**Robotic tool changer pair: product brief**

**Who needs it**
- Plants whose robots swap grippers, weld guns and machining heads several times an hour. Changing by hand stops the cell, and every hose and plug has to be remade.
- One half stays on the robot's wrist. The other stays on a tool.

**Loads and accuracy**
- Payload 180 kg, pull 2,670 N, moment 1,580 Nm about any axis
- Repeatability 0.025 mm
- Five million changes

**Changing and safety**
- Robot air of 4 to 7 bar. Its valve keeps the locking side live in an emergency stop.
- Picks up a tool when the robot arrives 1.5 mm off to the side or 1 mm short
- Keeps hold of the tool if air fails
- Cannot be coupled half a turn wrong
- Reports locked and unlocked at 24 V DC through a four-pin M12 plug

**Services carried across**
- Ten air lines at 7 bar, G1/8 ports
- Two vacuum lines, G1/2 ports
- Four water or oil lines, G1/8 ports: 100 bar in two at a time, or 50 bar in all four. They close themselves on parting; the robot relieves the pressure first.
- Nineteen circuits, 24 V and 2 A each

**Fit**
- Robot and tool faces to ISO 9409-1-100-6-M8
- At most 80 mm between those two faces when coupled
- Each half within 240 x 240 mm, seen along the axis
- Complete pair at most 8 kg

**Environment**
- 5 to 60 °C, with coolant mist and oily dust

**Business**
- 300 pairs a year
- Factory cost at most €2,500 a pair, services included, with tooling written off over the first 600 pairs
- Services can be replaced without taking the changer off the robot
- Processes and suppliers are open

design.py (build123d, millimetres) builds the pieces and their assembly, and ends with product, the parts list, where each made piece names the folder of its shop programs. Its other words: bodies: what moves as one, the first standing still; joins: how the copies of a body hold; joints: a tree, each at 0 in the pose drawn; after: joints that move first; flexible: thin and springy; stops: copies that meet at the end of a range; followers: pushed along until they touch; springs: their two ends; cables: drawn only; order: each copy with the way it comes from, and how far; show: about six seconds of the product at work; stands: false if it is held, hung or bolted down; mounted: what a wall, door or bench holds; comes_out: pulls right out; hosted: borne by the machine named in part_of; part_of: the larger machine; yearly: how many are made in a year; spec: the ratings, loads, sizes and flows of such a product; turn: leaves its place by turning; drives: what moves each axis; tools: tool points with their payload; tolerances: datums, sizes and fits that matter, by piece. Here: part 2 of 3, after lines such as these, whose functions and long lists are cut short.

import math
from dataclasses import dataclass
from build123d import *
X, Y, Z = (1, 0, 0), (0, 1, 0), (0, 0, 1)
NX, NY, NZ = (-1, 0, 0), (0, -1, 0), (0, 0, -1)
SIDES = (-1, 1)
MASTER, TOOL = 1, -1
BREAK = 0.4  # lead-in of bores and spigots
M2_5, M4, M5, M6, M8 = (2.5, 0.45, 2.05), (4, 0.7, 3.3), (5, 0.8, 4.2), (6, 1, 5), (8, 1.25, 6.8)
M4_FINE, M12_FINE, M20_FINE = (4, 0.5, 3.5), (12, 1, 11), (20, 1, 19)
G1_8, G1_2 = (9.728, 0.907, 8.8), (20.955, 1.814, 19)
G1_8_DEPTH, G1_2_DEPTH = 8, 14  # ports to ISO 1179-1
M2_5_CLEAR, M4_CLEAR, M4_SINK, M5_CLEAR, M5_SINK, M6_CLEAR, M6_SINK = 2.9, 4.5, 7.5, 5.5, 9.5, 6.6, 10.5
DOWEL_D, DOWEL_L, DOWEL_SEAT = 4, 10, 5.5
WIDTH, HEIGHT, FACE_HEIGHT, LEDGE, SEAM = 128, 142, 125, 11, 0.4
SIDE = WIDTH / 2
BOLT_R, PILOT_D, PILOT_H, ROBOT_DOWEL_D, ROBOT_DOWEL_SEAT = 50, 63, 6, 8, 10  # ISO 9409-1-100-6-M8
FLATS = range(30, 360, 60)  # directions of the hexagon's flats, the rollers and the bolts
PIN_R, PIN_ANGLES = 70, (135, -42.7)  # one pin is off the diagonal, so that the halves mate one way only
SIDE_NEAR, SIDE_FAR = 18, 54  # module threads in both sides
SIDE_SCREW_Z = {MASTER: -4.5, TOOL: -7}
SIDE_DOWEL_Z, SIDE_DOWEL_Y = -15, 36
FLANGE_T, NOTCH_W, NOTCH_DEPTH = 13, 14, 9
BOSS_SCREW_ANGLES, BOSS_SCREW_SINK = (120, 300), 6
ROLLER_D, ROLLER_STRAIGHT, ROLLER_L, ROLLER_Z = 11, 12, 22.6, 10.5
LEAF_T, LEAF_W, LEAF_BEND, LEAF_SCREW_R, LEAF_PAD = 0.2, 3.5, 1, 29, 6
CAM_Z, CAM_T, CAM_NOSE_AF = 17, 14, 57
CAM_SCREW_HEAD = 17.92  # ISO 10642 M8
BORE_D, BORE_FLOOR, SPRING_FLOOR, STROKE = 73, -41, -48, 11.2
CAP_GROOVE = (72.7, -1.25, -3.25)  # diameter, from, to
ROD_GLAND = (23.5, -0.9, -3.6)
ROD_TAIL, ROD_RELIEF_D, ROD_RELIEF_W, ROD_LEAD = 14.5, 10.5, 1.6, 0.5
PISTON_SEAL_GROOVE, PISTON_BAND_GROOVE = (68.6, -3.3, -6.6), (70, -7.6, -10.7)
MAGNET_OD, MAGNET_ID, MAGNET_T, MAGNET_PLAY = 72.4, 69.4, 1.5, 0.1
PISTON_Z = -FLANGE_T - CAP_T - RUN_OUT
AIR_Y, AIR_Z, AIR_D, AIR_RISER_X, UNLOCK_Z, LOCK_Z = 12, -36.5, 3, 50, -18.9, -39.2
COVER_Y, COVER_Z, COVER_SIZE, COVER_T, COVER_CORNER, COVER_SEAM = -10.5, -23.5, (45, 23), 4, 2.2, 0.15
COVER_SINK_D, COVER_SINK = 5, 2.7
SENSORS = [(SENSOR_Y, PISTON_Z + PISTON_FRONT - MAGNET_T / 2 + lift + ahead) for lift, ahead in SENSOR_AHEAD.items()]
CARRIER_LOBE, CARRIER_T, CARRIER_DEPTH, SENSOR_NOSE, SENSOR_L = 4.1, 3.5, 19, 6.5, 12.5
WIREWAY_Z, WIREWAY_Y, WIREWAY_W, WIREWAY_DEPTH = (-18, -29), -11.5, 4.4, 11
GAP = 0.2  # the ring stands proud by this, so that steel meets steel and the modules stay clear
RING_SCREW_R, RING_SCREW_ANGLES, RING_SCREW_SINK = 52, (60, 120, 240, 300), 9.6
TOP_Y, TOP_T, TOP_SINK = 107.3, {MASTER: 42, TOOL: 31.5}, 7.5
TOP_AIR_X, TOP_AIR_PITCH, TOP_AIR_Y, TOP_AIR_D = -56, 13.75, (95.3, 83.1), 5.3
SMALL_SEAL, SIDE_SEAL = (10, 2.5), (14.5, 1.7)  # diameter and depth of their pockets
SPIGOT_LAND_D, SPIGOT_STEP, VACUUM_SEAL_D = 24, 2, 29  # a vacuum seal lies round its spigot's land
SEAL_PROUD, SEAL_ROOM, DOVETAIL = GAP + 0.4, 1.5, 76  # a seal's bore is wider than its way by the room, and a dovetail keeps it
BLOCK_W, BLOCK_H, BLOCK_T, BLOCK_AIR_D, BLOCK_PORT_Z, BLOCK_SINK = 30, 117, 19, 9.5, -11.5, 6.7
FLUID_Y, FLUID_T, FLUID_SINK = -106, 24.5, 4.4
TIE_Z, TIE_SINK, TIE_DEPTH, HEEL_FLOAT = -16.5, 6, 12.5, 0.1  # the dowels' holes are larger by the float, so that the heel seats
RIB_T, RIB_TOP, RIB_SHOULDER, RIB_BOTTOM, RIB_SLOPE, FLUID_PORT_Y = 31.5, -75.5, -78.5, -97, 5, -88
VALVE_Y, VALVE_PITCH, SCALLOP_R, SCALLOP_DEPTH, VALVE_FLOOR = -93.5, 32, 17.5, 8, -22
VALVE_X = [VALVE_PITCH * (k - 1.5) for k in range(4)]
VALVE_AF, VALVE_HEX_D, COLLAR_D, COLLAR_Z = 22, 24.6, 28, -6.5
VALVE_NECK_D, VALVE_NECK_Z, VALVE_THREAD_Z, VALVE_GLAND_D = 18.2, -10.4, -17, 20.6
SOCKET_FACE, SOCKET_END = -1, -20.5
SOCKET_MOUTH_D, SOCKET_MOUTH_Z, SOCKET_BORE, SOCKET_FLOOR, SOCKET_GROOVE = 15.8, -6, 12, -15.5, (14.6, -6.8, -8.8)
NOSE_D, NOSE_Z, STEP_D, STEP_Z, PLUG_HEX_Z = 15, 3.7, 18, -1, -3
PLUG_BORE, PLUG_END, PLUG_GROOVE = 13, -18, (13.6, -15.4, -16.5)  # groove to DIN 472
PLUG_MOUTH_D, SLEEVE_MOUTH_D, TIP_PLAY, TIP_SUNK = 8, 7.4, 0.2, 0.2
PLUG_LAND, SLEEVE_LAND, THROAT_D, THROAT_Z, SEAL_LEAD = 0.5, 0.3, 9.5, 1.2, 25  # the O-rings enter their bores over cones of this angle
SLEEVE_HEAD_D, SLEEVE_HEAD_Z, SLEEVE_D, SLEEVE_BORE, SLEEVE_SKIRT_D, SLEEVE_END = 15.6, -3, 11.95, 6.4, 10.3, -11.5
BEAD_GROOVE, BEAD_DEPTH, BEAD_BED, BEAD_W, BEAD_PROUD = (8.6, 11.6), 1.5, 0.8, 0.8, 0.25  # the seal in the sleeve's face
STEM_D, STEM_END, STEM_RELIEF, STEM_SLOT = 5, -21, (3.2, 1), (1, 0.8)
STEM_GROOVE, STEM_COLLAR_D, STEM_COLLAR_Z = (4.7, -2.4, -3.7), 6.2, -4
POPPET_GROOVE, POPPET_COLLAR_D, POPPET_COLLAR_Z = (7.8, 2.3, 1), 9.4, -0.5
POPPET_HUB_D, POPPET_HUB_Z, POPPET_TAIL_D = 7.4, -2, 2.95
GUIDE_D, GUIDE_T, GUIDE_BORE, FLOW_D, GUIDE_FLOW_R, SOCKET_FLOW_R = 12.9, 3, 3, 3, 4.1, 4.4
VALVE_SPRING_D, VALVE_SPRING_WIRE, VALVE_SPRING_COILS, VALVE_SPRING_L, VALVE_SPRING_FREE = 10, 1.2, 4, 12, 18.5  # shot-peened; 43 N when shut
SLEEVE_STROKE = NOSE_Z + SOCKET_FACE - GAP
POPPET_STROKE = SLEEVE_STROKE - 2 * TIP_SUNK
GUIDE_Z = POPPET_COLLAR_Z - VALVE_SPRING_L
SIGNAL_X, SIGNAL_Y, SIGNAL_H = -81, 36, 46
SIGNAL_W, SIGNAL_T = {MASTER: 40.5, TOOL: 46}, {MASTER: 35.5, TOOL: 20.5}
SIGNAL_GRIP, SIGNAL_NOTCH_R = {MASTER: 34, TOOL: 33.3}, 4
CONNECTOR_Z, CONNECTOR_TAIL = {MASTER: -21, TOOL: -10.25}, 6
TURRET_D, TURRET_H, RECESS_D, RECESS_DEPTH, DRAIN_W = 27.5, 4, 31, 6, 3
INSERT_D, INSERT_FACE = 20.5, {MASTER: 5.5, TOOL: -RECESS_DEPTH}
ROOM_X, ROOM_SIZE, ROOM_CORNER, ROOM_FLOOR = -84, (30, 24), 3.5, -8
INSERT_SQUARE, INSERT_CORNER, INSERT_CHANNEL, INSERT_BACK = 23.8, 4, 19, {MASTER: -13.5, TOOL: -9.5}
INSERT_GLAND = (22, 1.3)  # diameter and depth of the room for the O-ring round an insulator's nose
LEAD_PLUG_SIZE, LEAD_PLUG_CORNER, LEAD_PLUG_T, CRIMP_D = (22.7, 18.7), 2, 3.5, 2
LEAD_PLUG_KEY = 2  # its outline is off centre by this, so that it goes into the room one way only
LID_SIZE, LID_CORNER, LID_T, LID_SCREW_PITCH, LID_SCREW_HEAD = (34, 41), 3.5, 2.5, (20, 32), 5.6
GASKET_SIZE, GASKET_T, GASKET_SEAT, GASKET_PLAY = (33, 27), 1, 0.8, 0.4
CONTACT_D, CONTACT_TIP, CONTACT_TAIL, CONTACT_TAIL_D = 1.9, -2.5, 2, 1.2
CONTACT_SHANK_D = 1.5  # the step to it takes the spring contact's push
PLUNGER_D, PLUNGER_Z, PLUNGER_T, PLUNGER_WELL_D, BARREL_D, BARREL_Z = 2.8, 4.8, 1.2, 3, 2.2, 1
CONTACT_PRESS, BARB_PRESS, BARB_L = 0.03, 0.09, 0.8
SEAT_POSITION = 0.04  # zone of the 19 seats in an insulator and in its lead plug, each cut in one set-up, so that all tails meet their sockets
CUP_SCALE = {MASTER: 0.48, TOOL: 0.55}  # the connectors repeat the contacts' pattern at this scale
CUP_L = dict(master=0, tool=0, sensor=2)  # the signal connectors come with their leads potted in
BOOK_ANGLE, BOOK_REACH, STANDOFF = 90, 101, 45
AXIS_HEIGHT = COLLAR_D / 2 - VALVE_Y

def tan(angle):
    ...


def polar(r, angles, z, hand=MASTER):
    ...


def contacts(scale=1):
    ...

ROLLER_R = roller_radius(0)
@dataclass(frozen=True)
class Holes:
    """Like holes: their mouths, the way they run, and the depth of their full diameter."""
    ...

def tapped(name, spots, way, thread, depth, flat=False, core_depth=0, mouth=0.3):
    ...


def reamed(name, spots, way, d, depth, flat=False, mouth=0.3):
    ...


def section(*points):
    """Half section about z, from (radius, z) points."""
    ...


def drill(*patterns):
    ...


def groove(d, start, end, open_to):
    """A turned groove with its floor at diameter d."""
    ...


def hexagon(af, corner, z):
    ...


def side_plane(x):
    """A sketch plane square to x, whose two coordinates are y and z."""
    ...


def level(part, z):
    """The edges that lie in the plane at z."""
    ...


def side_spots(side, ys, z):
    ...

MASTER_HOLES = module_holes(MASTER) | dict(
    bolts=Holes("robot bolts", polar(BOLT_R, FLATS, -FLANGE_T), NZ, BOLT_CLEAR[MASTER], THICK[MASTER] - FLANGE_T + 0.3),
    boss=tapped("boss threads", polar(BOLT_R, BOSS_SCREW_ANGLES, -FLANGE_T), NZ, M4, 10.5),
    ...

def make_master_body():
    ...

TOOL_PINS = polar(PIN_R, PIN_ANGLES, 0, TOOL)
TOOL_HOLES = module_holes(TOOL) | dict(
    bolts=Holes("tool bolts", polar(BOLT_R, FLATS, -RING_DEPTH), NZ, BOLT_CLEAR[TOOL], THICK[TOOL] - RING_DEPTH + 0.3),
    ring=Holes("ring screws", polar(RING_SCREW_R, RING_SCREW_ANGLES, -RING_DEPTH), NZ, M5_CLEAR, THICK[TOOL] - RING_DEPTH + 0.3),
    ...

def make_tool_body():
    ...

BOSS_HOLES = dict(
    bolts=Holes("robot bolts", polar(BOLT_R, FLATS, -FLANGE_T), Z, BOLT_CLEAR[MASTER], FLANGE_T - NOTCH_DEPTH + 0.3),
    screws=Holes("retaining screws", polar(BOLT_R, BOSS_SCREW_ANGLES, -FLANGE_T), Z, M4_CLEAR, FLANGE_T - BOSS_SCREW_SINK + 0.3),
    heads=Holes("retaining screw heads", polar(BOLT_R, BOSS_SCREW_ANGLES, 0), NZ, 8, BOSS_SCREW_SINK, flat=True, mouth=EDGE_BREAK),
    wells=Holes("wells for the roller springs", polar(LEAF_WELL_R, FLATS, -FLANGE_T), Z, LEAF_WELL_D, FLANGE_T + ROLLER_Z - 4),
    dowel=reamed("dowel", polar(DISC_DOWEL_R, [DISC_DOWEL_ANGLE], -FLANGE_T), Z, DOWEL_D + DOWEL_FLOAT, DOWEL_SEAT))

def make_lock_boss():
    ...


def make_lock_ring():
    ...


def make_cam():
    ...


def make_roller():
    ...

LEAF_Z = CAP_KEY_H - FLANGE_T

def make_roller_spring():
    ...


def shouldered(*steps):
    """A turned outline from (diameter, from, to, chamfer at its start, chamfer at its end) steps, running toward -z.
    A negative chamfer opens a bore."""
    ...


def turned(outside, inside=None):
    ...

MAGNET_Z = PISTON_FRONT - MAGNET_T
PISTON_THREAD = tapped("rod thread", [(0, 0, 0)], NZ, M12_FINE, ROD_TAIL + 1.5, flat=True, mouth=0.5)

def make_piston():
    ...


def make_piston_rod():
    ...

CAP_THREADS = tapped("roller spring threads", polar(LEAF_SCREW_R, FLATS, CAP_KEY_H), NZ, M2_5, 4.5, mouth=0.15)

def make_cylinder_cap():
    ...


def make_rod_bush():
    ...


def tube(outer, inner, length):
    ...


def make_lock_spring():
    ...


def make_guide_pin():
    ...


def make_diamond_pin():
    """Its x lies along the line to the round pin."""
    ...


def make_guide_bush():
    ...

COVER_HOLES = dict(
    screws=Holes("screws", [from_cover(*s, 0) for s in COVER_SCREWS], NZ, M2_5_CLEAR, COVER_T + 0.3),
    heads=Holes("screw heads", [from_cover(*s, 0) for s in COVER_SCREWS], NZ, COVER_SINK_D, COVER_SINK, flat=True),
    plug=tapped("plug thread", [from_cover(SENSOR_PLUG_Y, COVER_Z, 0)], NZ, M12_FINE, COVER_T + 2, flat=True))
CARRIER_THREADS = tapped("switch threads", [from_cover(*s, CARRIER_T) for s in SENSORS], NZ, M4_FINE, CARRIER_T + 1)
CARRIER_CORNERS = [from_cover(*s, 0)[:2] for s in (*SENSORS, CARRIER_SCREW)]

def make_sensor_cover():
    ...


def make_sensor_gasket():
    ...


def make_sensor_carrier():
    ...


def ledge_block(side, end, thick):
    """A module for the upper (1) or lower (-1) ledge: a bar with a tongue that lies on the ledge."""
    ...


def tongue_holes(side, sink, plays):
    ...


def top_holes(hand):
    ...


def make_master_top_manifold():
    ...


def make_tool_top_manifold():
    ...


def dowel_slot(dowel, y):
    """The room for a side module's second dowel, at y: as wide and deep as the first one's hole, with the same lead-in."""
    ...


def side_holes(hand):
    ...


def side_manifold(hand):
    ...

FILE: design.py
def make_master_side_manifold():
    return side_manifold(MASTER)


def make_tool_side_manifold():
    return side_manifold(TOOL)


def crowned_ring(held_d, free_d, depth):
    """A face seal, dovetailed on the side that its seat holds; its crown stands proud of the face at z = 0."""
    held, free = held_d / 2, free_d / 2
    with BuildPart() as seal:
        with BuildSketch(Plane.XZ):
            with BuildLine():
                Polyline((held, 0), (held + math.copysign(depth / tan(DOVETAIL), held - free), -depth), (free, -depth), (free, 0))
                ThreePointArc((free, 0), ((held + free) / 2, SEAL_PROUD), (held, 0))
            make_face()
        revolve(axis=Axis.Z)
    return seal.part


def make_small_port_seal():
    return crowned_ring(SMALL_SEAL[0], TOP_AIR_D + SEAL_ROOM, SMALL_SEAL[1])


def make_side_port_seal():
    return crowned_ring(SIDE_SEAL[0], BLOCK_AIR_D + SEAL_ROOM, SIDE_SEAL[1])


def make_vacuum_seal():
    return crowned_ring(SPIGOT_LAND_D, VACUUM_SEAL_D, SPIGOT_STEP)


VALVE_SPOTS = [(x, VALVE_Y, -SCALLOP_DEPTH) for x in VALVE_X]
RIB_OUTLINE = [(-SIDE, RIB_BOTTOM), (SIDE, RIB_BOTTOM), (SIDE, RIB_SHOULDER), (SIDE - RIB_SLOPE, RIB_TOP), (RIB_SLOPE - SIDE, RIB_TOP), (-SIDE, RIB_SHOULDER)]
FLUID_HOLES = tongue_holes(-1, FLUID_SINK, (HEEL_FLOAT, HEEL_FLOAT)) | dict(
    tie=Holes("tie screw", [(0, FLUID_Y, TIE_Z)], Y, M6_CLEAR, -FLUID_Y - HEIGHT / 2 + 0.3),
    tie_head=Holes("tie screw's head", [(0, FLUID_Y, TIE_Z)], Y, M6_SINK, TIE_SINK, flat=True),
    valves=tapped("coupling threads", VALVE_SPOTS, NZ, M20_FINE, 11, True, -VALVE_FLOOR - SCALLOP_DEPTH, 0),
    glands=Holes("coupling glands", VALVE_SPOTS, NZ, VALVE_GLAND_D, 2.2, flat=True, mouth=0.3),
    ports=tapped("fluid ports", [(x, FLUID_PORT_Y, -RIB_T) for x in VALVE_X], Z, G1_8, G1_8_DEPTH, True, RIB_T + VALVE_FLOOR + 0.5))


def make_fluid_block():
    with BuildPart() as block:
        add(ledge_block(-1, FLUID_Y, FLUID_T))
        with BuildSketch(Plane.XY.offset(-FLUID_T)):
            Polygon(*RIB_OUTLINE, align=None)
        extrude(amount=FLUID_T - RIB_T)
        with BuildSketch():
            with Locations((0, VALVE_Y)):
                Rectangle(WIDTH, SCALLOP_R, align=(Align.CENTER, Align.MAX))
                with GridLocations(VALVE_PITCH, 0, len(VALVE_X), 1):
                    Circle(SCALLOP_R)
        extrude(amount=-SCALLOP_DEPTH, mode=Mode.SUBTRACT)
        drill(*FLUID_HOLES.values())
    return block.part


# ---------------------------------------------------------------- flat-face couplings; z as in their half

COLLAR = (COLLAR_D, COLLAR_Z, -SCALLOP_DEPTH, 0.3, 0)
VALVE_NECK = (VALVE_NECK_D, -SCALLOP_DEPTH, VALVE_NECK_Z)
VALVE_THREAD = (M20_FINE[0], -SCALLOP_DEPTH, VALVE_THREAD_Z, 0, (M20_FINE[0] - VALVE_NECK_D) / 2)
SOCKET_OUTSIDE = shouldered((VALVE_HEX_D, SOCKET_FACE, COLLAR_Z, 0.6, 0), COLLAR, VALVE_THREAD, (VALVE_NECK_D, VALVE_THREAD_Z, SOCKET_END, 0, BREAK))
SOCKET_INSIDE = shouldered((SOCKET_MOUTH_D, SOCKET_FACE, SOCKET_MOUTH_Z, -0.2, 0), (SOCKET_BORE, SOCKET_MOUTH_Z, SOCKET_FLOOR, -0.2, 0))
SOCKET_HOLES = dict(
    stem=tapped("stem thread", [(0, 0, SOCKET_FLOOR)], NZ, M4_FINE, SOCKET_FLOOR - SOCKET_END + 1, mouth=0),
    flow=Holes("flow holes", polar(SOCKET_FLOW_R, range(0, 360, 60), SOCKET_END), Z, FLOW_D, SOCKET_FLOOR - SOCKET_END + 0.3))
PLUG_OUTSIDE = shouldered((NOSE_D, NOSE_Z, STEP_Z, 0.3, 0), (STEP_D, STEP_Z, PLUG_HEX_Z, 0.3, 0), (VALVE_HEX_D, PLUG_HEX_Z, COLLAR_Z, 0.6, 0),
                          COLLAR, VALVE_THREAD, (VALVE_NECK_D, VALVE_THREAD_Z, PLUG_END, 0, 0))


def on_cone(point, angle, d):
    """The point of diameter d on a cone through a (radius, z) point, which opens toward -z at that angle to the axis."""
    return d / 2, point[1] - (d / 2 - point[0]) / tan(angle)


PLUG_SEAT, THROAT = (PLUG_MOUTH_D / 2, NOSE_Z - PLUG_LAND), (THROAT_D / 2, THROAT_Z)
PLUG_INSIDE = [(PLUG_MOUTH_D / 2, NOSE_Z), PLUG_SEAT, on_cone(PLUG_SEAT, 45, THROAT_D), THROAT, on_cone(THROAT, SEAL_LEAD, PLUG_BORE),
               (PLUG_BORE / 2, PLUG_END + BREAK), (PLUG_BORE / 2 + BREAK, PLUG_END)]
SKIRT_TIP = (SLEEVE_D / 2 - 0.3, SLEEVE_END)
SLEEVE_OUTSIDE = [*shouldered((SLEEVE_HEAD_D, SOCKET_FACE, SLEEVE_HEAD_Z, 0.2, 0)), (SLEEVE_D / 2, SLEEVE_HEAD_Z), on_cone(SKIRT_TIP, -SEAL_LEAD, SLEEVE_D), SKIRT_TIP]
SLEEVE_SEAT, SLEEVE_SEAT_Z = (SLEEVE_MOUTH_D / 2, SOCKET_FACE - SLEEVE_LAND), SOCKET_FLOOR + VALVE_SPRING_L
SLEEVE_INSIDE = [(SLEEVE_MOUTH_D / 2, SOCKET_FACE), SLEEVE_SEAT, on_cone(SLEEVE_SEAT, -SEAL_LEAD, SLEEVE_BORE), (SLEEVE_BORE / 2, SLEEVE_SEAT_Z),
                 *shouldered((SLEEVE_SKIRT_D, SLEEVE_SEAT_Z, SLEEVE_END, 0, -0.2))]
STEM_TIP_D, POPPET_TIP_D = SLEEVE_MOUTH_D - TIP_PLAY, PLUG_MOUTH_D - TIP_PLAY
STEM_COLLAR = (STEM_COLLAR_D / 2, STEM_COLLAR_Z)
STEM_OUTSIDE = [(STEM_TIP_D / 2, SOCKET_FACE - TIP_SUNK), *(on_cone(SLEEVE_SEAT, -SEAL_LEAD, d) for d in (STEM_TIP_D, STEM_COLLAR_D)), STEM_COLLAR,
                on_cone(STEM_COLLAR, -45, STEM_D), (STEM_D / 2, SOCKET_FLOOR), *shouldered((M4_FINE[0], SOCKET_FLOOR, STEM_END, 0, BREAK))]
POPPET_OUTSIDE = [(POPPET_TIP_D / 2, NOSE_Z - TIP_SUNK), *(on_cone(PLUG_SEAT, 45, d) for d in (POPPET_TIP_D, POPPET_COLLAR_D)), (POPPET_COLLAR_D / 2, POPPET_COLLAR_Z),
                  *shouldered((POPPET_HUB_D, POPPET_COLLAR_Z, POPPET_HUB_Z, 0, BREAK), (POPPET_TAIL_D, POPPET_HUB_Z, GUIDE_Z - GUIDE_T, 0, BREAK))]
GUIDE_OUTSIDE = shouldered((GUIDE_D, 0, -GUIDE_T, 0.3, 0))
GUIDE_HOLES = dict(
    bore=reamed("poppet guide", [(0, 0, 0)], NZ, GUIDE_BORE, GUIDE_T + 0.5),
    flow=Holes("flow holes", polar(GUIDE_FLOW_R, range(0, 360, 90), 0), NZ, FLOW_D, GUIDE_T + 0.3))


def spanner_flats():
    with BuildSketch(Plane.XY.offset(COLLAR_Z)) as waste:
        Circle(COLLAR_D / 2)
        RegularPolygon(VALVE_AF / 2, 6, major_radius=False, mode=Mode.SUBTRACT)
    extrude(waste.sketch, -COLLAR_Z, mode=Mode.SUBTRACT)


def make_valve_socket():
    with BuildPart() as socket:
        turned(SOCKET_OUTSIDE, [*SOCKET_INSIDE, (0, SOCKET_FLOOR), (0, SOCKET_END)])
        groove(*VALVE_NECK, COLLAR_D)
        drill(*SOCKET_HOLES.values())
        groove(*SOCKET_GROOVE, PLUG_MOUTH_D)
        spanner_flats()
    return socket.part


def make_valve_sleeve():
    with BuildPart() as sleeve:
        turned(SLEEVE_OUTSIDE, SLEEVE_INSIDE)
        groove(BEAD_GROOVE[0], SOCKET_FACE, SOCKET_FACE - BEAD_DEPTH, BEAD_GROOVE[1])
    return sleeve.part


def make_sleeve_seal():
    """A bed bonded into the sleeve's groove, and a bead that the nose presses flush."""
    inner, outer = BEAD_GROOVE
    with BuildPart() as seal:
        with BuildSketch(Plane.XZ):
            with Locations(((inner + outer) / 4, SOCKET_FACE - BEAD_DEPTH)):
                Rectangle((outer - inner) / 2, BEAD_BED, align=(Align.CENTER, Align.MIN))
                SlotOverall(BEAD_DEPTH + BEAD_PROUD, BEAD_W, rotation=90, align=(Align.MIN, Align.CENTER))
        revolve(axis=Axis.Z)
    return seal.part


def make_valve_stem():
    with BuildPart() as stem:
        turned(STEM_OUTSIDE)
        groove(*STEM_GROOVE, SLEEVE_MOUTH_D)
        groove(STEM_RELIEF[0], SOCKET_FLOOR, SOCKET_FLOOR - STEM_RELIEF[1], STEM_D)
        with BuildSketch(Plane.XY.offset(STEM_END)):
            Rectangle(STEM_D, STEM_SLOT[0])  # for a screwdriver
        extrude(amount=STEM_SLOT[1], mode=Mode.SUBTRACT)
    return stem.part


def make_valve_plug():
    with BuildPart() as plug:
        turned(PLUG_OUTSIDE, PLUG_INSIDE)
        groove(*VALVE_NECK, COLLAR_D)
        groove(*PLUG_GROOVE, PLUG_MOUTH_D)
        spanner_flats()
    return plug.part


def make_valve_poppet():
    with BuildPart() as poppet:
        turned(POPPET_OUTSIDE)
        groove(*POPPET_GROOVE, PLUG_BORE)
    return poppet.part


def make_poppet_guide():
    with BuildPart() as guide:
        turned(GUIDE_OUTSIDE)
        drill(*GUIDE_HOLES.values())
    return guide.part


def make_valve_spring():
    return tube(VALVE_SPRING_D, VALVE_SPRING_D - 2 * VALVE_SPRING_WIRE, VALVE_SPRING_L)


# ---------------------------------------------------------------- signal modules

LID_SCREWS = [(i * LID_SCREW_PITCH[0] / 2, j * LID_SCREW_PITCH[1] / 2) for i in SIDES for j in SIDES]
LID_OUTLINE = (*(v - 2 * COVER_SEAM for v in LID_SIZE), LID_CORNER)
GASKET_ROOM = [v + GASKET_PLAY for v in GASKET_SIZE]
RAIL_END = {hand: LID_T + GASKET_SEAT - thick for hand, thick in SIGNAL_T.items()}
LID_HOLES = Holes("screws", [(x, y, 0) for x, y in LID_SCREWS], NZ, M2_5_CLEAR, LID_T + 0.3, mouth=(LID_SCREW_HEAD - M2_5_CLEAR) / 2)


def signal_holes(hand):
    outer, inward = -hand * (SIDE + SIGNAL_W[hand]), (hand, 0, 0)
    seats = [(-hand * (SIDE + SIGNAL_GRIP[hand]), y, SIDE_SCREW_Z[hand]) for y in (SIDE_NEAR, SIDE_FAR)]
    holes = dict(
        screws=Holes("screws", seats, inward, M4_CLEAR, SIGNAL_GRIP[hand] + 0.3),
        dowel=reamed("dowel", side_spots(-hand, [SIDE_NEAR], SIDE_DOWEL_Z), (-hand, 0, 0), DOWEL_D, DOWEL_L - DOWEL_SEAT + 0.5),
        gland=Holes("insulator's gland", [(hand * SIGNAL_X, SIGNAL_Y, ROOM_FLOOR)], Z, *INSERT_GLAND, flat=True, mouth=0.3),
        connector=tapped("connector thread", [(outer, SIGNAL_Y, CONNECTOR_Z[hand])], inward, M12_FINE, 8, True, 12),
        lid=tapped("cover threads", [(hand * ROOM_X + x, SIGNAL_Y + y, LID_T - SIGNAL_T[hand]) for x, y in LID_SCREWS], Z, M2_5, 4.5))
    if hand == TOOL:
        holes["heads"] = Holes("screw heads", [(outer, y, z) for x, y, z in seats], inward, M4_SINK, SIGNAL_W[hand] - SIGNAL_GRIP[hand], flat=True)
    return holes


def signal_housing(hand):
    with BuildPart() as housing:
        with BuildSketch():
            with Locations((-hand * (SIDE + SIGNAL_W[hand] / 2), SIGNAL_Y)):
                Rectangle(SIGNAL_W[hand], SIGNAL_H)
        extrude(amount=-SIGNAL_T[hand])
        for size, corner, depth in ((LID_SIZE, LID_CORNER, LID_T), (GASKET_ROOM, LID_CORNER, LID_T + GASKET_SEAT), (ROOM_SIZE, ROOM_CORNER, SIGNAL_T[hand] + ROOM_FLOOR)):
            with BuildSketch(Plane.XY.offset(-SIGNAL_T[hand])):
                with Locations((hand * ROOM_X, SIGNAL_Y)):
                    RectangleRounded(*size, corner)
            extrude(amount=depth, mode=Mode.SUBTRACT)
        add(dowel_slot(signal_holes(hand)["dowel"], SIDE_FAR), mode=Mode.SUBTRACT)
        drill(*signal_holes(hand).values())
    return housing.part


def insert_bore(hand):
    return Holes("insulator bore", [(hand * SIGNAL_X, SIGNAL_Y, ROOM_FLOOR)], Z, INSERT_D, TURRET_H - ROOM_FLOOR + 1, flat=True)


NOTCH_CENTRES = [(y + s * SIGNAL_NOTCH_R, SIDE_SCREW_Z[MASTER] + SIGNAL_NOTCH_R) for s, y in zip(SIDES, (SIDE_NEAR, SIDE_FAR))]


def make_master_signal_housing():
    with BuildPart() as housing:
        add(signal_housing(MASTER))
        with BuildSketch():
            with Locations((SIGNAL_X, SIGNAL_Y)):
                Circle(TURRET_D / 2)
        extrude(amount=TURRET_H)
        drill(insert_bore(MASTER))
        with BuildSketch(side_plane(-SIDE - SIGNAL_GRIP[MASTER])):
            with Locations(*NOTCH_CENTRES):
                RectangleRounded(4 * SIGNAL_NOTCH_R, 4 * SIGNAL_NOTCH_R, SIGNAL_NOTCH_R)
        extrude(amount=SIGNAL_GRIP[MASTER] - SIGNAL_W[MASTER], mode=Mode.SUBTRACT)
    return housing.part


def make_tool_signal_housing():
    with BuildPart() as housing:
        add(signal_housing(TOOL))
        with BuildSketch():
            with Locations((-SIGNAL_X, SIGNAL_Y)):
                Circle(RECESS_D / 2)
                Rectangle(DRAIN_W, SIGNAL_H)
        extrude(amount=-RECESS_DEPTH, mode=Mode.SUBTRACT)
        drill(insert_bore(TOOL))
    return housing.part


def make_signal_cover():
    with BuildPart() as cover:
        with BuildSketch():
            RectangleRounded(*LID_OUTLINE)
        extrude(amount=-LID_T)
        drill(LID_HOLES)
    return cover.part


def make_signal_gasket():
    with BuildPart() as gasket:
        with BuildSketch():
            RectangleRounded(*GASKET_SIZE, LID_CORNER)
        extrude(amount=GASKET_T)
    return gasket.part


INSERT_NOSE_D, INSERT_LEAD = INSERT_D - 0.1, 0.3


def insulator_holes(hand):
    spots, through = [(x, y, INSERT_FACE[hand]) for x, y in contacts()], INSERT_FACE[hand] - INSERT_BACK[hand] + 0.5
    if hand == TOOL:
        return [Holes("contact seats", spots, NZ, CONTACT_SHANK_D, through)]
    return [reamed("contact seats", spots, NZ, BARREL_D, through, mouth=0), Holes("plunger wells", spots, NZ, PLUNGER_WELL_D, INSERT_FACE[hand] - BARREL_Z, flat=True)]


def insulator(hand):
    """A round nose on a square flange, with two rails on which the cover's gasket presses; the lead plug lies between them."""
    end = RAIL_END[hand]
    with BuildPart() as insert:
        with BuildSketch(Plane.XY.offset(ROOM_FLOOR)):
            Circle(INSERT_NOSE_D / 2)
        extrude(amount=INSERT_FACE[hand] - ROOM_FLOOR)
        chamfer(level(insert, INSERT_FACE[hand]), INSERT_LEAD)
        with BuildSketch(Plane.XY.offset(ROOM_FLOOR)):
            RectangleRounded(INSERT_SQUARE, INSERT_SQUARE, INSERT_CORNER)
        extrude(amount=end - ROOM_FLOOR)
        with BuildSketch(Plane.XY.offset(end)):
            Rectangle(INSERT_SQUARE, INSERT_CHANNEL)
        extrude(amount=INSERT_BACK[hand] - end, mode=Mode.SUBTRACT)
        drill(*insulator_holes(hand))
    return insert.part


def make_master_insulator():
    return insulator(MASTER)


def make_tool_insulator():
    return insulator(TOOL)


LEAD_PLUG_HOLES = reamed("seats of the crimp sockets", [(x, y, 0) for x, y in contacts()], NZ, CRIMP_D, LEAD_PLUG_T + 0.5, mouth=0)


def make_lead_plug():
    """Holds the sockets of a connector's leads, and goes onto the contacts' tails; its x points to the connector."""
    with BuildPart() as plug:
        with BuildSketch():
            with Locations((LEAD_PLUG_KEY, 0)):
                RectangleRounded(*LEAD_PLUG_SIZE, LEAD_PLUG_CORNER)
        extrude(amount=-LEAD_PLUG_T)
        chamfer(level(plug, 0), BREAK)
        drill(LEAD_PLUG_HOLES)
    return plug.part


# ---------------------------------------------------------------- bought parts

def hex_socket(af, top, depth):
    extrude(hexagon(af, 0, top), -depth, mode=Mode.SUBTRACT)


def make_cap_screw(d, length):
    head, key = {2.5: (4.5, 2), 4: (7, 3), 5: (8.5, 4), 6: (10, 5), 8: (13, 6)}[d]
    with BuildPart() as screw:
        turned(shouldered((head, d, 0, d / 12, 0), (d, 0, -length, 0, 0.12 * d)))
        hex_socket(key, d, 0.55 * d)
    return screw.part


def make_countersunk_screw(d, length):
    head, key = {2.5: (LID_SCREW_HEAD, 1.5), 8: (CAM_SCREW_HEAD, 5)}[d]
    with BuildPart() as screw:
        turned([(head / 2, 0), *shouldered((d, (d - head) / 2, -length, 0, d / 10))])
        hex_socket(key, 0, 0.44 * d)
    return screw.part


def make_button_screw():
    with BuildPart() as screw:
        turned([(0.95, 1.4), (2.15, 0.56), (2.35, 0.2), (2.35, 0), *shouldered((2.5, 0, -4, 0, 0.3))])
        hex_socket(1.5, 1.4, 0.9)
    return screw.part


def make_set_screw(length):
    with BuildPart() as screw:
        turned(shouldered((4, 0, -length, 0, 0.48)))
        hex_socket(2, 0, 0.39 * length)
    return screw.part


def make_dowel(d, length):
    with BuildPart() as dowel:
        turned(shouldered((d, length, 0, d / 10, d / 10)))
    return dowel.part


def make_thin_nut():
    with BuildPart() as nut:
        extrude(hexagon(7, 0, 0), 2)
        revolve(section((2, 0), (3.5, 0), (4.1, 0.43), (4.1, 1.57), (3.5, 2), (2, 2)), Axis.Z, mode=Mode.INTERSECT)
    return nut.part


def make_o_ring(bore, cord):
    with BuildPart() as ring:
        Torus((bore + cord) / 2, cord / 2)
    return ring.part


def make_v_seal():
    inner, outer, lip = INSERT_NOSE_D / 2 - 0.3, TURRET_D / 2, RECESS_DEPTH + GAP + 0.4 - TURRET_H
    with BuildPart() as seal:
        revolve(section((inner, 0), (outer - 0.3, 0), (outer - 0.3, 0.7), (inner + 1.5, 1.1), (outer, lip - 0.5), (outer, lip), (inner, lip - 0.8)), Axis.Z)
    return seal.part


def make_circlip():
    outer, width, lug, eye, gap = PLUG_GROOVE[0] / 2, 1.8, 3.6, 1.5, 3.6
    with BuildPart() as clip:
        with BuildSketch():
            Circle(outer)
            with Locations((0, -0.2 * width)):
                Circle(outer - 0.8 * width, mode=Mode.SUBTRACT)
            eyes = [(s * (gap / 2 + eye), -math.sqrt((outer - lug + eye) ** 2 - (gap / 2 + eye) ** 2)) for s in SIDES]
            with Locations(*eyes):
                Circle(eye)
                Circle(eye / 2, mode=Mode.SUBTRACT)
            Rectangle(gap - 0.1, 2 * outer, align=(Align.CENTER, Align.MAX), mode=Mode.SUBTRACT)
        extrude(amount=1)
    return clip.part


def make_guide_band():
    with BuildPart() as band:
        add(tube(BORE_D - 0.04, PISTON_BAND_GROOVE[0], 3))
        with Locations((BORE_D / 2, 0, 0)):
            Box(6, 1.5, 8, mode=Mode.SUBTRACT)  # the split lets it over the piston and lets air by
    return band.part


def make_switch():
    with BuildPart() as switch:
        turned(shouldered((M4_FINE[0], SENSOR_L, 0, 0.3, 0.3)))
    return switch.part


def barb(d, z):
    """Bites into the insulator's hole of diameter d: it goes in toward -z, and doesn't come back."""
    groove(d - 0.25, z + BARB_L, z - BARB_L, d + 1)
    turned([((d + BARB_PRESS) / 2, z), ((d - 0.25) / 2, z - BARB_L)])


def make_contact_barrel():
    back = INSERT_BACK[MASTER]
    with BuildPart() as barrel:
        turned(shouldered((BARREL_D + CONTACT_PRESS, BARREL_Z, back, 0, 0.2), (CONTACT_TAIL_D, back, back - CONTACT_TAIL, 0, 0.2)))
        barb(BARREL_D, back + 3)
        drill(Holes("plunger guide", [(0, 0, BARREL_Z)], NZ, 1.4, 7, flat=True))
    return barrel.part


def make_contact_plunger():
    with BuildPart() as plunger:
        turned(shouldered((PLUNGER_D, PLUNGER_Z, PLUNGER_Z - PLUNGER_T, 0.15, 0), (1.35, PLUNGER_Z - PLUNGER_T, BARREL_Z - 4, 0, 0)))
        drill(Holes("dimple", [(0, 0, PLUNGER_Z)], NZ, 0.8, 0.1))
    return plunger.part


def make_contact_pin():
    back = INSERT_BACK[TOOL]
    with BuildPart() as pin:
        turned(shouldered((CONTACT_D, CONTACT_TIP, INSERT_FACE[TOOL], 0, 0), (CONTACT_SHANK_D + CONTACT_PRESS, INSERT_FACE[TOOL], back, 0, 0.1),
                          (CONTACT_TAIL_D, back, back - CONTACT_TAIL, 0, 0.2)))
        barb(CONTACT_SHANK_D, back + 2)
        fillet(level(pin, CONTACT_TIP), 0.4)
    return pin.part


def make_crimp_socket():
    """Its lead leaves at z = 0."""
    with BuildPart() as socket:
        turned(shouldered((CRIMP_D + CONTACT_PRESS, 0, -LEAD_PLUG_T, 0, 0.1)))
        barb(CRIMP_D, -1.2)
        drill(Holes("for a contact's tail", [(0, 0, -LEAD_PLUG_T)], Z, CONTACT_TAIL_D - CONTACT_PRESS, CONTACT_TAIL + 0.2, flat=True, mouth=0.2))
    return socket.part


def cups(hand):
    """The contacts' pattern as the connector has it, whose x runs along the half's y."""
    return [(y, -hand * x) for x, y in contacts(CUP_SCALE[hand])]


# Panel connectors: hexagon across flats and height, steps of the barrel, bore, face of the insert, contacts, their diameter and tip
CONNECTORS = dict(
    master=(15, 3, ((10, 9), (13.5, 4.5)), 8.6, 5.5, cups(MASTER), 0.8, 8.6),
    tool=(17, 2.2, ((13.5, 3),), 11.5, 2.8, cups(TOOL), 0.9, 2),
    sensor=(15, 4, ((12, 13),), 9.6, 4, [p[:2] for p in polar(2.5, range(45, 360, 90), 0)], 1, 11))  # M12 A to IEC 61076-2-101


def make_connector_shell(kind):
    af, high, steps, bore = CONNECTORS[kind][:4]
    with BuildPart() as shell:
        extrude(hexagon(af, 0, 0), high)
        revolve(section((0, 0), (0.6 * af, 0), (0.6 * af, high - 0.06 * af), (af / 2, high), (0, high)), Axis.Z, mode=Mode.INTERSECT)
        for d, top in steps:
            turned(shouldered((d, top, 0, 0.3, 0)))
        turned(shouldered((M12_FINE[0], 0, -CONNECTOR_TAIL, 0, 0.2)))
        with BuildSketch(Plane.XY.offset(steps[0][1])):
            Circle(bore / 2)
        extrude(amount=-steps[0][1], mode=Mode.SUBTRACT)
        Hole(min(bore, 9.6) / 2)
    return shell.part


def make_connector_insert(kind):
    bore, face, spots, d = CONNECTORS[kind][3:7]
    with BuildPart() as insert:
        turned(shouldered((bore, face, 0, 0, 0), (min(bore, 9.6), 0, -CONNECTOR_TAIL, 0, 0)))
        with Locations(*spots):
            Hole(d / 2)
    return insert.part


def make_connector_contacts(kind):
    spots, d, tip = CONNECTORS[kind][5:]
    with BuildPart() as pins:
        with BuildSketch(Plane.XY.offset(tip)):
            with Locations(*spots):
                Circle(d / 2)
        extrude(amount=-tip - CONNECTOR_TAIL - CUP_L[kind])
    return pins.part


# ---------------------------------------------------------------- places

HALF = {hand: Rot(0, 0, hand * BOOK_ANGLE / 2) * Pos(-hand * BOOK_REACH, 0, AXIS_HEIGHT) * Rot(90, 0, 0) for hand in (MASTER, TOOL)}
M, T = HALF[MASTER], HALF[TOOL]
BODY_HOLES = {MASTER: MASTER_HOLES, TOOL: TOOL_HOLES}
COVER_PLACE = M * Plane((-SIDE, COVER_Y, COVER_Z), Y, NX).location
CARRIER_PLACE = COVER_PLACE * Pos(0, 0, -CARRIER_DEPTH)
PISTON_PLACE, CAP_PLACE = M * Pos(0, 0, PISTON_Z), M * Pos(0, 0, -FLANGE_T)
VALVES = {hand: [HALF[hand] * Pos(hand * x, VALVE_Y, 0) for x in VALVE_X] for hand in HALF}
INSERTS = {hand: HALF[hand] * Pos(hand * SIGNAL_X, SIGNAL_Y, 0) for hand in HALF}
LEAD_PLUGS = {hand: INSERTS[hand] * Pos(0, 0, INSERT_BACK[hand]) * Rot(0, 0, 180 * (hand == MASTER)) for hand in HALF}

LIDS = {hand: HALF[hand] * Pos(hand * ROOM_X, SIGNAL_Y, -SIGNAL_T[hand]) * Rot(0, 180, 0) for hand in HALF}
CONNECTOR_PLACES = {hand: HALF[hand] * signal_holes(hand)["connector"].places()[0] for hand in HALF}
SENSOR_PLUG_PLACE = COVER_PLACE * COVER_HOLES["plug"].places()[0]
UPPER_PIN, LOWER_PIN = (Vector(p) for p in TOOL_PINS)
DIAMOND_PLACE = T * Plane(UPPER_PIN, LOWER_PIN - UPPER_PIN, Z).location
O_RINGS = {"Piston seal": (68, 2.5), "Cap seal": (72, 1.5), "Rod seal": (19.5, 2), "Coupling seal": (18, 1.5), "Socket seal": (12, 1.5), "Stem seal": (4.5, 1),
           "Poppet seal": (7.5, 1), "Insulator seal": (20, 1)}


def in_both(holes, down=0):
    """Places in the like holes of the master, then of the tool half."""
    return [HALF[hand] * place for hand in HALF for place in holes(hand).places(down)]


def middle(turned_groove):
    return Pos(0, 0, (turned_groove[1] + turned_groove[2]) / 2)


if __name__ == "__main__":
    ring = {name: make_o_ring(*size) for name, size in O_RINGS.items()}
    dowel, bush = make_dowel(DOWEL_D, DOWEL_L), make_guide_bush()
    roller, leaf, leaf_screw = make_roller(), make_roller_spring(), make_button_screw()
    m4 = {length: make_cap_screw(4, length) for length in (12, 16, 30, 40)}
    robot_bolt, tie_screw = make_cap_screw(8, 45), make_cap_screw(6, 40)
    cover_screw, ring_screw, lid_screw = make_cap_screw(2.5, 6), make_cap_screw(5, 12), make_countersunk_screw(2.5, 6)
    air_plug, switch, nut = make_set_screw(4), make_switch(), make_thin_nut()
    small_seal, side_seal, vacuum_seal = make_small_port_seal(), make_side_port_seal(), make_vacuum_seal()
    fluid_block, lid, valve_spring, circlip = make_fluid_block(), make_signal_cover(), make_valve_spring(), make_circlip()
    gasket, lead_plug, crimp_socket = make_signal_gasket(), make_lead_plug(), make_crimp_socket()
    socket, sleeve, sleeve_seal, stem = make_valve_socket(), make_valve_sleeve(), make_sleeve_seal(), make_valve_stem()
    plug, poppet, guide = make_valve_plug(), make_valve_poppet(), make_poppet_guide()
    barrel, plunger, contact_pin = make_contact_barrel(), make_contact_plunger(), make_contact_pin()
    assembly = Compound(children=[
        M * make_master_body(),  # Master body-1
        M * make_lock_boss(),  # Lock boss-1
        *[M * p * m4[16] for p in BOSS_HOLES["heads"].places(BOSS_SCREW_SINK)],  # Boss screw
        *[M * Pos(p) * robot_bolt for p in polar(BOLT_R, FLATS, -NOTCH_DEPTH)],  # Robot bolt
        *[M * Pos(p) * bush for p in polar(PIN_R, PIN_ANGLES, 0)],  # Guide bush
        M * MASTER_HOLES["robot_dowel"].places(ROBOT_DOWEL_SEAT)[0] * make_dowel(ROBOT_DOWEL_D, 20),  # Robot dowel-1
        *[M * MASTER_HOLES[h].places(0.3)[0] * air_plug for h in ("riser_plug", "way_plug")],  # Drilling plug
        M * Pos(0, 0, SPRING_FLOOR) * make_lock_spring(),  # Lock spring-1
        PISTON_PLACE * make_piston(),  # Piston-1
        PISTON_PLACE * make_piston_rod(),  # Piston rod-1
        PISTON_PLACE * middle(PISTON_SEAL_GROOVE) * ring["Piston seal"],  # Piston seal-1
        PISTON_PLACE * Pos(0, 0, PISTON_BAND_GROOVE[2] + 0.05) * make_guide_band(),  # Guide band-1
        PISTON_PLACE * Pos(0, 0, MAGNET_Z) * tube(MAGNET_OD, MAGNET_ID, MAGNET_T),  # Piston magnet-1
        CAP_PLACE * make_cylinder_cap(),  # Cylinder cap-1
        CAP_PLACE * make_rod_bush(),  # Rod bush-1
        CAP_PLACE * middle(CAP_GROOVE) * ring["Cap seal"],  # Cap seal-1
        CAP_PLACE * middle(ROD_GLAND) * ring["Rod seal"],  # Rod seal-1
        M * Pos(0, 0, CAM_Z) * make_cam(),  # Cam-1
        M * Pos(0, 0, CAM_Z) * make_countersunk_screw(8, 20),  # Cam screw-1
        *[M * Rot(0, 0, a) * Pos(ROLLER_R, 0, ROLLER_Z) * Rot(90, 0, 0) * roller for a in FLATS],  # Roller
        *[M * Rot(0, 0, a) * Pos(LEAF_SCREW_R, 0, LEAF_Z) * leaf for a in FLATS],  # Roller spring
        *[CAP_PLACE * p * leaf_screw for p in CAP_THREADS.places(-LEAF_T)],  # Leaf screw
        CARRIER_PLACE * make_sensor_carrier(),  # Sensor carrier-1
        *[CARRIER_PLACE * p * switch for p in CARRIER_THREADS.places(CARRIER_T + SENSOR_NOSE)],  # Lock sensor
        *[CARRIER_PLACE * p * nut for p in CARRIER_THREADS.places()],  # Sensor nut
        CARRIER_PLACE * Pos(*CARRIER_CORNERS[-1], CARRIER_T) * make_cap_screw(2.5, 8),  # Carrier screw-1
        COVER_PLACE * Pos(0, 0, -COVER_T - GASKET_SEAT) * make_sensor_gasket(),  # Sensor gasket-1
        COVER_PLACE * make_sensor_cover(),  # Sensor cover-1
        *[COVER_PLACE * p * cover_screw for p in COVER_HOLES["heads"].places(COVER_SINK)],  # Cover screw
        SENSOR_PLUG_PLACE * make_connector_shell("sensor"),  # Sensor plug shell-1
        SENSOR_PLUG_PLACE * make_connector_insert("sensor"),  # Sensor plug insert-1
        SENSOR_PLUG_PLACE * make_connector_contacts("sensor"),  # Sensor plug contacts-1

        T * make_tool_body(),  # Tool body-1
        T * Pos(0, 0, GAP) * make_lock_ring(),  # Lock ring-1
        *[T * p * ring_screw for p in TOOL_HOLES["ring_heads"].places(RING_SCREW_SINK)],  # Ring screw
        T * Pos(LOWER_PIN) * make_guide_pin(),  # Guide pin-1
        DIAMOND_PLACE * make_diamond_pin(),  # Diamond pin-1

        *[p * dowel for p in in_both(lambda h: BODY_HOLES[h]["boss_dowel" if h == MASTER else "ring_dowel"], DOWEL_SEAT)],  # Disc dowel
        *[p * dowel for p in in_both(lambda h: BODY_HOLES[h]["ledge_dowels"], DOWEL_SEAT)],  # Ledge dowel
        *[p * dowel for p in in_both(lambda h: BODY_HOLES[h]["air_dowels"], DOWEL_SEAT)],  # Side dowel
        *[p * dowel for p in in_both(lambda h: BODY_HOLES[h]["signal_dowels"], DOWEL_SEAT)],  # Signal dowel

        M * make_master_top_manifold(),  # Master top manifold-1
        T * make_tool_top_manifold(),  # Tool top manifold-1
        *[p * m4[12] for p in in_both(lambda h: top_holes(h)["heads"], TOP_SINK)],  # Top screw
        *[M * p * small_seal for p in top_holes(MASTER)["small seals"].places()],  # Small port seal
        *[M * p * vacuum_seal for p in top_holes(MASTER)["vacuum"].places()],  # Vacuum seal
        M * make_master_side_manifold(),  # Master side manifold-1
        T * make_tool_side_manifold(),  # Tool side manifold-1
        *[p * m4[30] for p in in_both(lambda h: side_holes(h)["heads"], BLOCK_SINK)],  # Side screw
        *[M * p * side_seal for p in side_holes(MASTER)["seals"].places()],  # Side port seal

        *[HALF[hand] * fluid_block for hand in HALF],  # Fluid block
        *[p * m4[16] for p in in_both(lambda h: FLUID_HOLES["heads"], FLUID_SINK)],  # Fluid screw
        *[p * tie_screw for p in in_both(lambda h: FLUID_HOLES["tie_head"], TIE_SINK)],  # Tie screw
        *[p * socket for p in VALVES[MASTER]],  # Valve socket
        *[p * sleeve for p in VALVES[MASTER]],  # Valve sleeve
        *[p * sleeve_seal for p in VALVES[MASTER]],  # Sleeve seal
        *[p * stem for p in VALVES[MASTER]],  # Valve stem
        *[p * middle(STEM_GROOVE) * ring["Stem seal"] for p in VALVES[MASTER]],  # Stem seal
        *[p * middle(SOCKET_GROOVE) * ring["Socket seal"] for p in VALVES[MASTER]],  # Socket seal
        *[p * plug for p in VALVES[TOOL]],  # Valve plug
        *[p * poppet for p in VALVES[TOOL]],  # Valve poppet
        *[p * middle(POPPET_GROOVE) * ring["Poppet seal"] for p in VALVES[TOOL]],  # Poppet seal
        *[p * Pos(0, 0, GUIDE_Z) * guide for p in VALVES[TOOL]],  # Poppet guide
        *[p * Pos(0, 0, PLUG_GROOVE[2]) * circlip for p in VALVES[TOOL]],  # Circlip
        *[p * Pos(0, 0, z) * valve_spring for hand, z in ((MASTER, SOCKET_FLOOR), (TOOL, GUIDE_Z)) for p in VALVES[hand]],  # Valve spring
        *[p * middle(VALVE_NECK) * ring["Coupling seal"] for hand in HALF for p in VALVES[hand]],  # Coupling seal

        M * make_master_signal_housing(),  # Master signal housing-1
        T * make_tool_signal_housing(),  # Tool signal housing-1
        *[p * m4[40] for p in in_both(lambda h: signal_holes(h)["screws"])],  # Signal screw
        INSERTS[MASTER] * make_master_insulator(),  # Master insulator-1
        INSERTS[TOOL] * make_tool_insulator(),  # Tool insulator-1
        *[INSERTS[hand] * Pos(0, 0, ROOM_FLOOR + INSERT_GLAND[1] / 2) * ring["Insulator seal"] for hand in HALF],  # Insulator seal
        INSERTS[MASTER] * Pos(0, 0, TURRET_H) * make_v_seal(),  # V-seal-1
        *[INSERTS[MASTER] * Pos(p) * barrel for p in contacts()],  # Contact barrel
        *[INSERTS[MASTER] * Pos(p) * plunger for p in contacts()],  # Contact plunger
        *[INSERTS[TOOL] * Pos(-x, y) * contact_pin for x, y in contacts()],  # Contact pin
        *[LEAD_PLUGS[hand] * lead_plug for hand in HALF],  # Lead plug
        *[INSERTS[hand] * Pos(hand * x, y, INSERT_BACK[hand] - LEAD_PLUG_T) * Rot(180, 0, 0) * crimp_socket for hand in HALF for x, y in contacts()],  # Crimp socket
        *[LIDS[hand] * Pos(0, 0, -LID_T - GASKET_SEAT) * gasket for hand in HALF],  # Signal gasket
        *[LIDS[hand] * lid for hand in HALF],  # Signal cover
        *[LIDS[hand] * p * lid_screw for hand in HALF for p in LID_HOLES.places()],  # Signal cover screw
        CONNECTOR_PLACES[MASTER] * make_connector_shell("master"),  # Signal plug shell-1
        CONNECTOR_PLACES[MASTER] * make_connector_insert("master"),  # Signal plug insert-1
        CONNECTOR_PLACES[MASTER] * make_connector_contacts("master"),  # Signal plug contacts-1
        CONNECTOR_PLACES[TOOL] * make_connector_shell("tool"),  # Signal socket shell-1
        CONNECTOR_PLACES[TOOL] * make_connector_insert("tool"),  # Signal socket insert-1
        CONNECTOR_PLACES[TOOL] * make_connector_contacts("tool"),  # Signal socket contacts-1
    ])


# ---------------------------------------------------------------- the product

def at(place, *point):
    return list((place * Pos(*point)).position)


def way(place, direction):
    return list((place * Pos(direction)).position - place.position)


def copies(name, count, first=1):
    return [f"{name}-{first + k}" for k in range(count)]


def share(name, count, hand):
    """The copies that one half has of a piece which both use."""
    return copies(name, count, 1 if hand == MASTER else count + 1)


def made(name, material, finish, **more):
    return {name: {"folder": name.lower().replace(" ", "_"), "material": material, "finish": finish, **more}}


def female(holes):
    return [{"male": False, "d": holes.d, "pitch": holes.pitch, "from": list(s), "to": list(Vector(s) + Vector(holes.way) * holes.depth)} for s in holes.spots]


def male(thread, start, end):
    return [{"male": True, "d": thread[0], "pitch": thread[1], "from": [0, 0, start], "to": [0, 0, end]}]


def seats_in_place(z):
    return {"features": [{"at": [x, y, z], "position": SEAT_POSITION} for x, y in contacts()]}


def connector(name, bought, insert_finish):
    return {f"{name} shell": {"bought": bought, "material": "brass, nickel plated", "finish": "nickel", "threads": male(M12_FINE, 0, -CONNECTOR_TAIL)},
            f"{name} insert": {"bought": bought, "material": "pa66", "finish": insert_finish},
            f"{name} contacts": {"bought": bought, "material": "brass, gold plated", "finish": "gold"}}


def put(names, place, direction, travel, **more):
    return {"put": [names] if isinstance(names, str) else names, "from": way(place, direction), "travel": travel, **more}


def group(name, first, *steps):
    return {"group": name, "steps": [{"put": first if isinstance(first, list) else [first]}, *steps]}


def connector_parts(name):
    return [f"{name} {part}-1" for part in ("shell", "insert", "contacts")]


def signal_wires(hand):
    """Each of a connector's leads ends in the crimp socket on the contact of the same number. Their slack lies beside the insulator"""
    frame, body, back = HALF[hand], BODY[hand], INSERT_BACK[hand] - LEAD_PLUG_T
    outward, plug_end = way(frame, (-hand, 0, 0)), SIGNAL_X - LEAD_PLUG_KEY - LEAD_PLUG_SIZE[0] / 2
    for (x, y), (u, v) in zip(contacts(), cups(hand)):
        yield {"d": WIRE_D, "finish": "white plastic", "through": [
            [body, at(frame, hand * (SIGNAL_X + x), SIGNAL_Y + y, back), way(frame, NZ)],
            [body, at(frame, hand * plug_end, SIGNAL_Y + 0.8 * y, back - 2.2 - 0.15 * x), outward],
            [body, at(CONNECTOR_PLACES[hand], u, -v, -CONNECTOR_TAIL), outward]]}


def sensor_leads():
    """Each switch's three cores: plus and minus to two opposite pins, and its output to the pin on its own side."""
    rear, run = CARRIER_DEPTH - SIDE + SENSOR_NOSE - SENSOR_L, COVER_T - SIDE + 3.5
    pins = [at(SENSOR_PLUG_PLACE, u, v, -CONNECTOR_TAIL - CUP_L["sensor"]) for u, v in CONNECTORS["sensor"][5]]
    for (y, z), channel, output in zip(SENSORS, WIREWAY_Z, (pins[3], pins[1])):
        for core, (pin, colour) in enumerate(((pins[0], "brown"), (output, "black"), (pins[2], "blue")), -1):
            beside = core * (WIRE_D + 0.1)
            yield {"d": WIRE_D, "finish": f"{colour} plastic", "through": [
                ["master", at(M, rear, y, z + beside), way(M, NX)],
                *[["master", at(M, run, WIREWAY_Y + along, channel + beside), way(M, NY)] for along in (3, -6)], ["master", pin, way(M, NY)]]}


def coupling_steps(hand):
    for k, place in enumerate(VALVES[hand], 1):
        n = k + (hand == TOOL) * len(VALVE_X)
        if hand == MASTER:
            yield group(f"sleeve {k}", f"Valve sleeve-{k}", put(f"Sleeve seal-{k}", place, Z, 3))
            yield group(f"stem {k}", f"Valve stem-{k}", put(f"Stem seal-{k}", place, NZ, 20))
            yield group(f"coupling {n}", f"Valve socket-{k}", put(f"Socket seal-{k}", place, Z, 9), put(f"Valve spring-{n}", place, Z, 20),
                        put(f"@sleeve {k}", place, Z, 12), put(f"@stem {k}", place, Z, 24), put(f"Coupling seal-{n}", place, NZ, 15))
        else:
            yield group(f"poppet {k}", f"Valve poppet-{k}", put(f"Poppet seal-{k}", place, Z, 5))
            yield group(f"coupling {n}", f"Valve plug-{k}", put(f"@poppet {k}", place, NZ, 24), put(f"Valve spring-{n}", place, NZ, 20),
                        put(f"Poppet guide-{k}", place, NZ, 8), put(f"Circlip-{k}", place, NZ, 5), put(f"Coupling seal-{n}", place, NZ, 12))


def module_steps(hand):
    frame, half, n = HALF[hand], BODY[hand].capitalize(), 1 + (hand == TOOL)
    air_side, signal_side, lid = (hand, 0, 0), (-hand, 0, 0), f"Signal cover-{n}"
    pins = copies("Contact barrel", len(CIRCUITS)) + copies("Contact plunger", len(CIRCUITS)) if hand == MASTER else copies("Contact pin", len(CIRCUITS))
    return [
        put(share("Ledge dowel", 4, hand), frame, Z, 20), put(share("Side dowel", 2, hand), frame, air_side, 8), put(share("Signal dowel", 2, hand), frame, signal_side, 8),
        put(f"{half} top manifold-1", frame, Z, 50), put(share("Top screw", 4, hand), frame, Z, 25),
        put(f"{half} side manifold-1", frame, air_side, 8), put(share("Side screw", 2, hand), frame, air_side, 40),
        put(f"Fluid block-{n}", frame, Z, 40), put(f"Tie screw-{n}", frame, NY, 50), put(share("Fluid screw", 4, hand), frame, Z, 25),
        *coupling_steps(hand), *[put(f"@coupling {k + (n - 1) * 4}", frame, Z, 25) for k in range(1, 5)],
        group(f"{BODY[hand]} contacts", f"{half} insulator-1", put(pins, frame, Z, 25), put(f"Insulator seal-{n}", frame, Z, 16)),
        group(f"{BODY[hand]} lead plug", f"Lead plug-{n}", put(share("Crimp socket", len(CIRCUITS), hand), frame, NZ, 5)),
        group(f"{BODY[hand]} signal module", f"{half} signal housing-1", put(connector_parts("Signal plug" if hand == MASTER else "Signal socket"), frame, signal_side, 12),
              put(f"@{BODY[hand]} contacts", frame, NZ, 45), put(f"@{BODY[hand]} lead plug", frame, NZ, 25),
              put(f"Signal gasket-{n}", frame, NZ, 6), put(lid, frame, NZ, 5), put(share("Signal cover screw", 4, hand), frame, NZ, 8)),
        put(f"@{BODY[hand]} signal module", frame, signal_side, 8), put(share("Signal screw", 2, hand), frame, signal_side, 55)]


def mouth(hand, holes, k=0):
    """A point just inside one of the holes."""
    return at(HALF[hand] * holes.places(1)[k], 0, 0, 0)


def cylinder_flows():
    rooms = (BORE_FLOOR + 1, UNLOCK_Z)  # behind the piston, and in front of it
    return [{"of": "air", "bar": 7, "in": mouth(MASTER, MASTER_HOLES["ports"], k), "out": at(M, BORE_D / 2 - 1, 0, z), "bore": 2} for k, z in enumerate(rooms)]


def module_flows(hand):
    top, side, valve = top_holes(hand), side_holes(hand), "sleeve 1" if hand == MASTER else "poppet 1"
    face, stroke = (SOCKET_FACE, SLEEVE_STROKE) if hand == MASTER else (NOSE_Z, POPPET_STROKE)
    return [{"of": "air", "bar": 7, "in": mouth(hand, top["air ports"]), "out": mouth(hand, top["upper"]), "bore": 5},
            {"of": "air", "bar": 1, "in": mouth(hand, top["vacuum ports"]), "out": mouth(hand, top["vacuum"]), "bore": 12},
            {"of": "air", "bar": 7, "in": mouth(hand, side["ports"]), "out": mouth(hand, side["ways"]), "bore": 6},
            {"of": "water", "bar": FLUID_BAR, "in": mouth(hand, FLUID_HOLES["ports"], 0 if hand == MASTER else -1), "out": at(VALVES[hand][0], 0, 0, face + 1),
             "open": {valve: stroke}, "shut": {valve: 0}}]


BODY = {MASTER: "master", TOOL: "tool"}
BLACK, STEEL, SEAL = "#262626 anodised aluminium", "stainless steel", "#303030 rubber"
WIRE_D = 0.7  # 26 AWG in thin PTFE
HARD_STAINLESS = "stainless steel 420"
ROLLERS, COUPLINGS, CIRCUITS = list(enumerate(FLATS, 1)), range(1, len(VALVE_X) + 1), range(1, len(contacts()) + 1)
RADIAL = {k: M * Rot(0, 0, a) for k, a in ROLLERS}
FLUID_BAR = 100  # in two lines at a time, or half of it in all four; the robot relieves the lines for a change
VALVE_PUSH = 60  # of a valve spring, docked
FLUID_THRUST = round(2 * FLUID_BAR / 10 * math.pi / 4 * SOCKET_BORE ** 2 + 2 * len(VALVE_X) * VALVE_PUSH, -1)
ROLLER_LOAD = 7800  # on the worst roller, from the rated moment of 1580 N m and the fluid's thrust together
PISTON_AREA = math.pi / 4 * BORE_D ** 2
LEADS = "60 V, 2 A, with potted leads 26 AWG x 60"
SPRING_CONTACT = "spring contact with barb 2.2 x 20, gold plated, 24 V 2 A, 1.5 N"

product = {
    "name": "Roller-lock robot tool changer, 180 kg, with air, vacuum, fluid and signal modules",
    "yearly": 300,
    "part_of": "industrial robot",
    "stands": False,
    "mounted": ["Master body-1", "Tool body-1"],  # six M8 bolts hold each half: one to the robot, one to its tool in the stand; the tool's bolts come with the tool
    "pieces": {
        **made("Master body", "aluminium 7075-T6", BLACK), **made("Tool body", "aluminium 7075-T6", BLACK),
        **made("Lock boss", HARD_STAINLESS, STEEL), **made("Lock ring", HARD_STAINLESS, STEEL),
        **made("Cam", HARD_STAINLESS, STEEL), **made("Roller", HARD_STAINLESS, STEEL),
        **made("Guide pin", HARD_STAINLESS, STEEL), **made("Diamond pin", HARD_STAINLESS, STEEL), **made("Guide bush", HARD_STAINLESS, STEEL),
        **made("Roller spring", "stainless spring steel 301", STEEL, flexible=True),
        **made("Piston", "aluminium 6061-T6", "aluminium", threads=female(PISTON_THREAD)),
        **made("Piston rod", "stainless steel 303", STEEL, threads=male(M12_FINE, -ROD_RELIEF_W, -ROD_TAIL)),
        **made("Cylinder cap", "stainless steel 303", STEEL), **made("Rod bush", "phosphor bronze", "bronze"),
        **made("Lock spring", "spring steel", "spring steel"), **made("Valve spring", "stainless steel 304", STEEL),
        **made("Sensor cover", "aluminium 6061-T6", BLACK), **made("Sensor carrier", "aluminium 6061-T6", "aluminium"),
        **made("Master top manifold", "aluminium 6061-T6", BLACK), **made("Tool top manifold", "aluminium 6061-T6", BLACK),
        **made("Master side manifold", "aluminium 6061-T6", BLACK), **made("Tool side manifold", "aluminium 6061-T6", BLACK),
        **made("Fluid block", "aluminium 6061-T6", BLACK, threads=female(FLUID_HOLES["valves"])),
        **made("Valve socket", "stainless steel 303", "blackened steel", threads=male(M20_FINE, VALVE_NECK_Z, VALVE_THREAD_Z) + female(SOCKET_HOLES["stem"])),
        **made("Valve plug", "stainless steel 303", "blackened steel", threads=male(M20_FINE, VALVE_NECK_Z, VALVE_THREAD_Z)),
        **made("Valve stem", "stainless steel 420", "blackened steel", threads=male(M4_FINE, SOCKET_FLOOR - STEM_RELIEF[1], STEM_END)),
        **made("Valve sleeve", "brass C360", "blackened brass"), **made("Valve poppet", "brass C360", "blackened brass"),
        **made("Poppet guide", "stainless steel 303", STEEL),
        **made("Master signal housing", "aluminium 6061-T6", BLACK), **made("Tool signal housing", "aluminium 6061-T6", BLACK),
        **made("Signal cover", "aluminium 6061-T6", BLACK), **made("Signal gasket", "rubber NBR", "black rubber"),
        **made("Master insulator", "acetal (POM)", "#d8d4d0 plastic"), **made("Tool insulator", "acetal (POM)", "#262626 plastic"),
        **made("Lead plug", "acetal (POM)", "#262626 plastic"), **made("Sensor gasket", "rubber NBR", "black rubber"), **made("Sleeve seal", "rubber NBR", "#262626 rubber"),
        **made("Small port seal", "rubber NBR", SEAL), **made("Side port seal", "rubber NBR", SEAL), **made("Vacuum seal", "rubber NBR", SEAL),
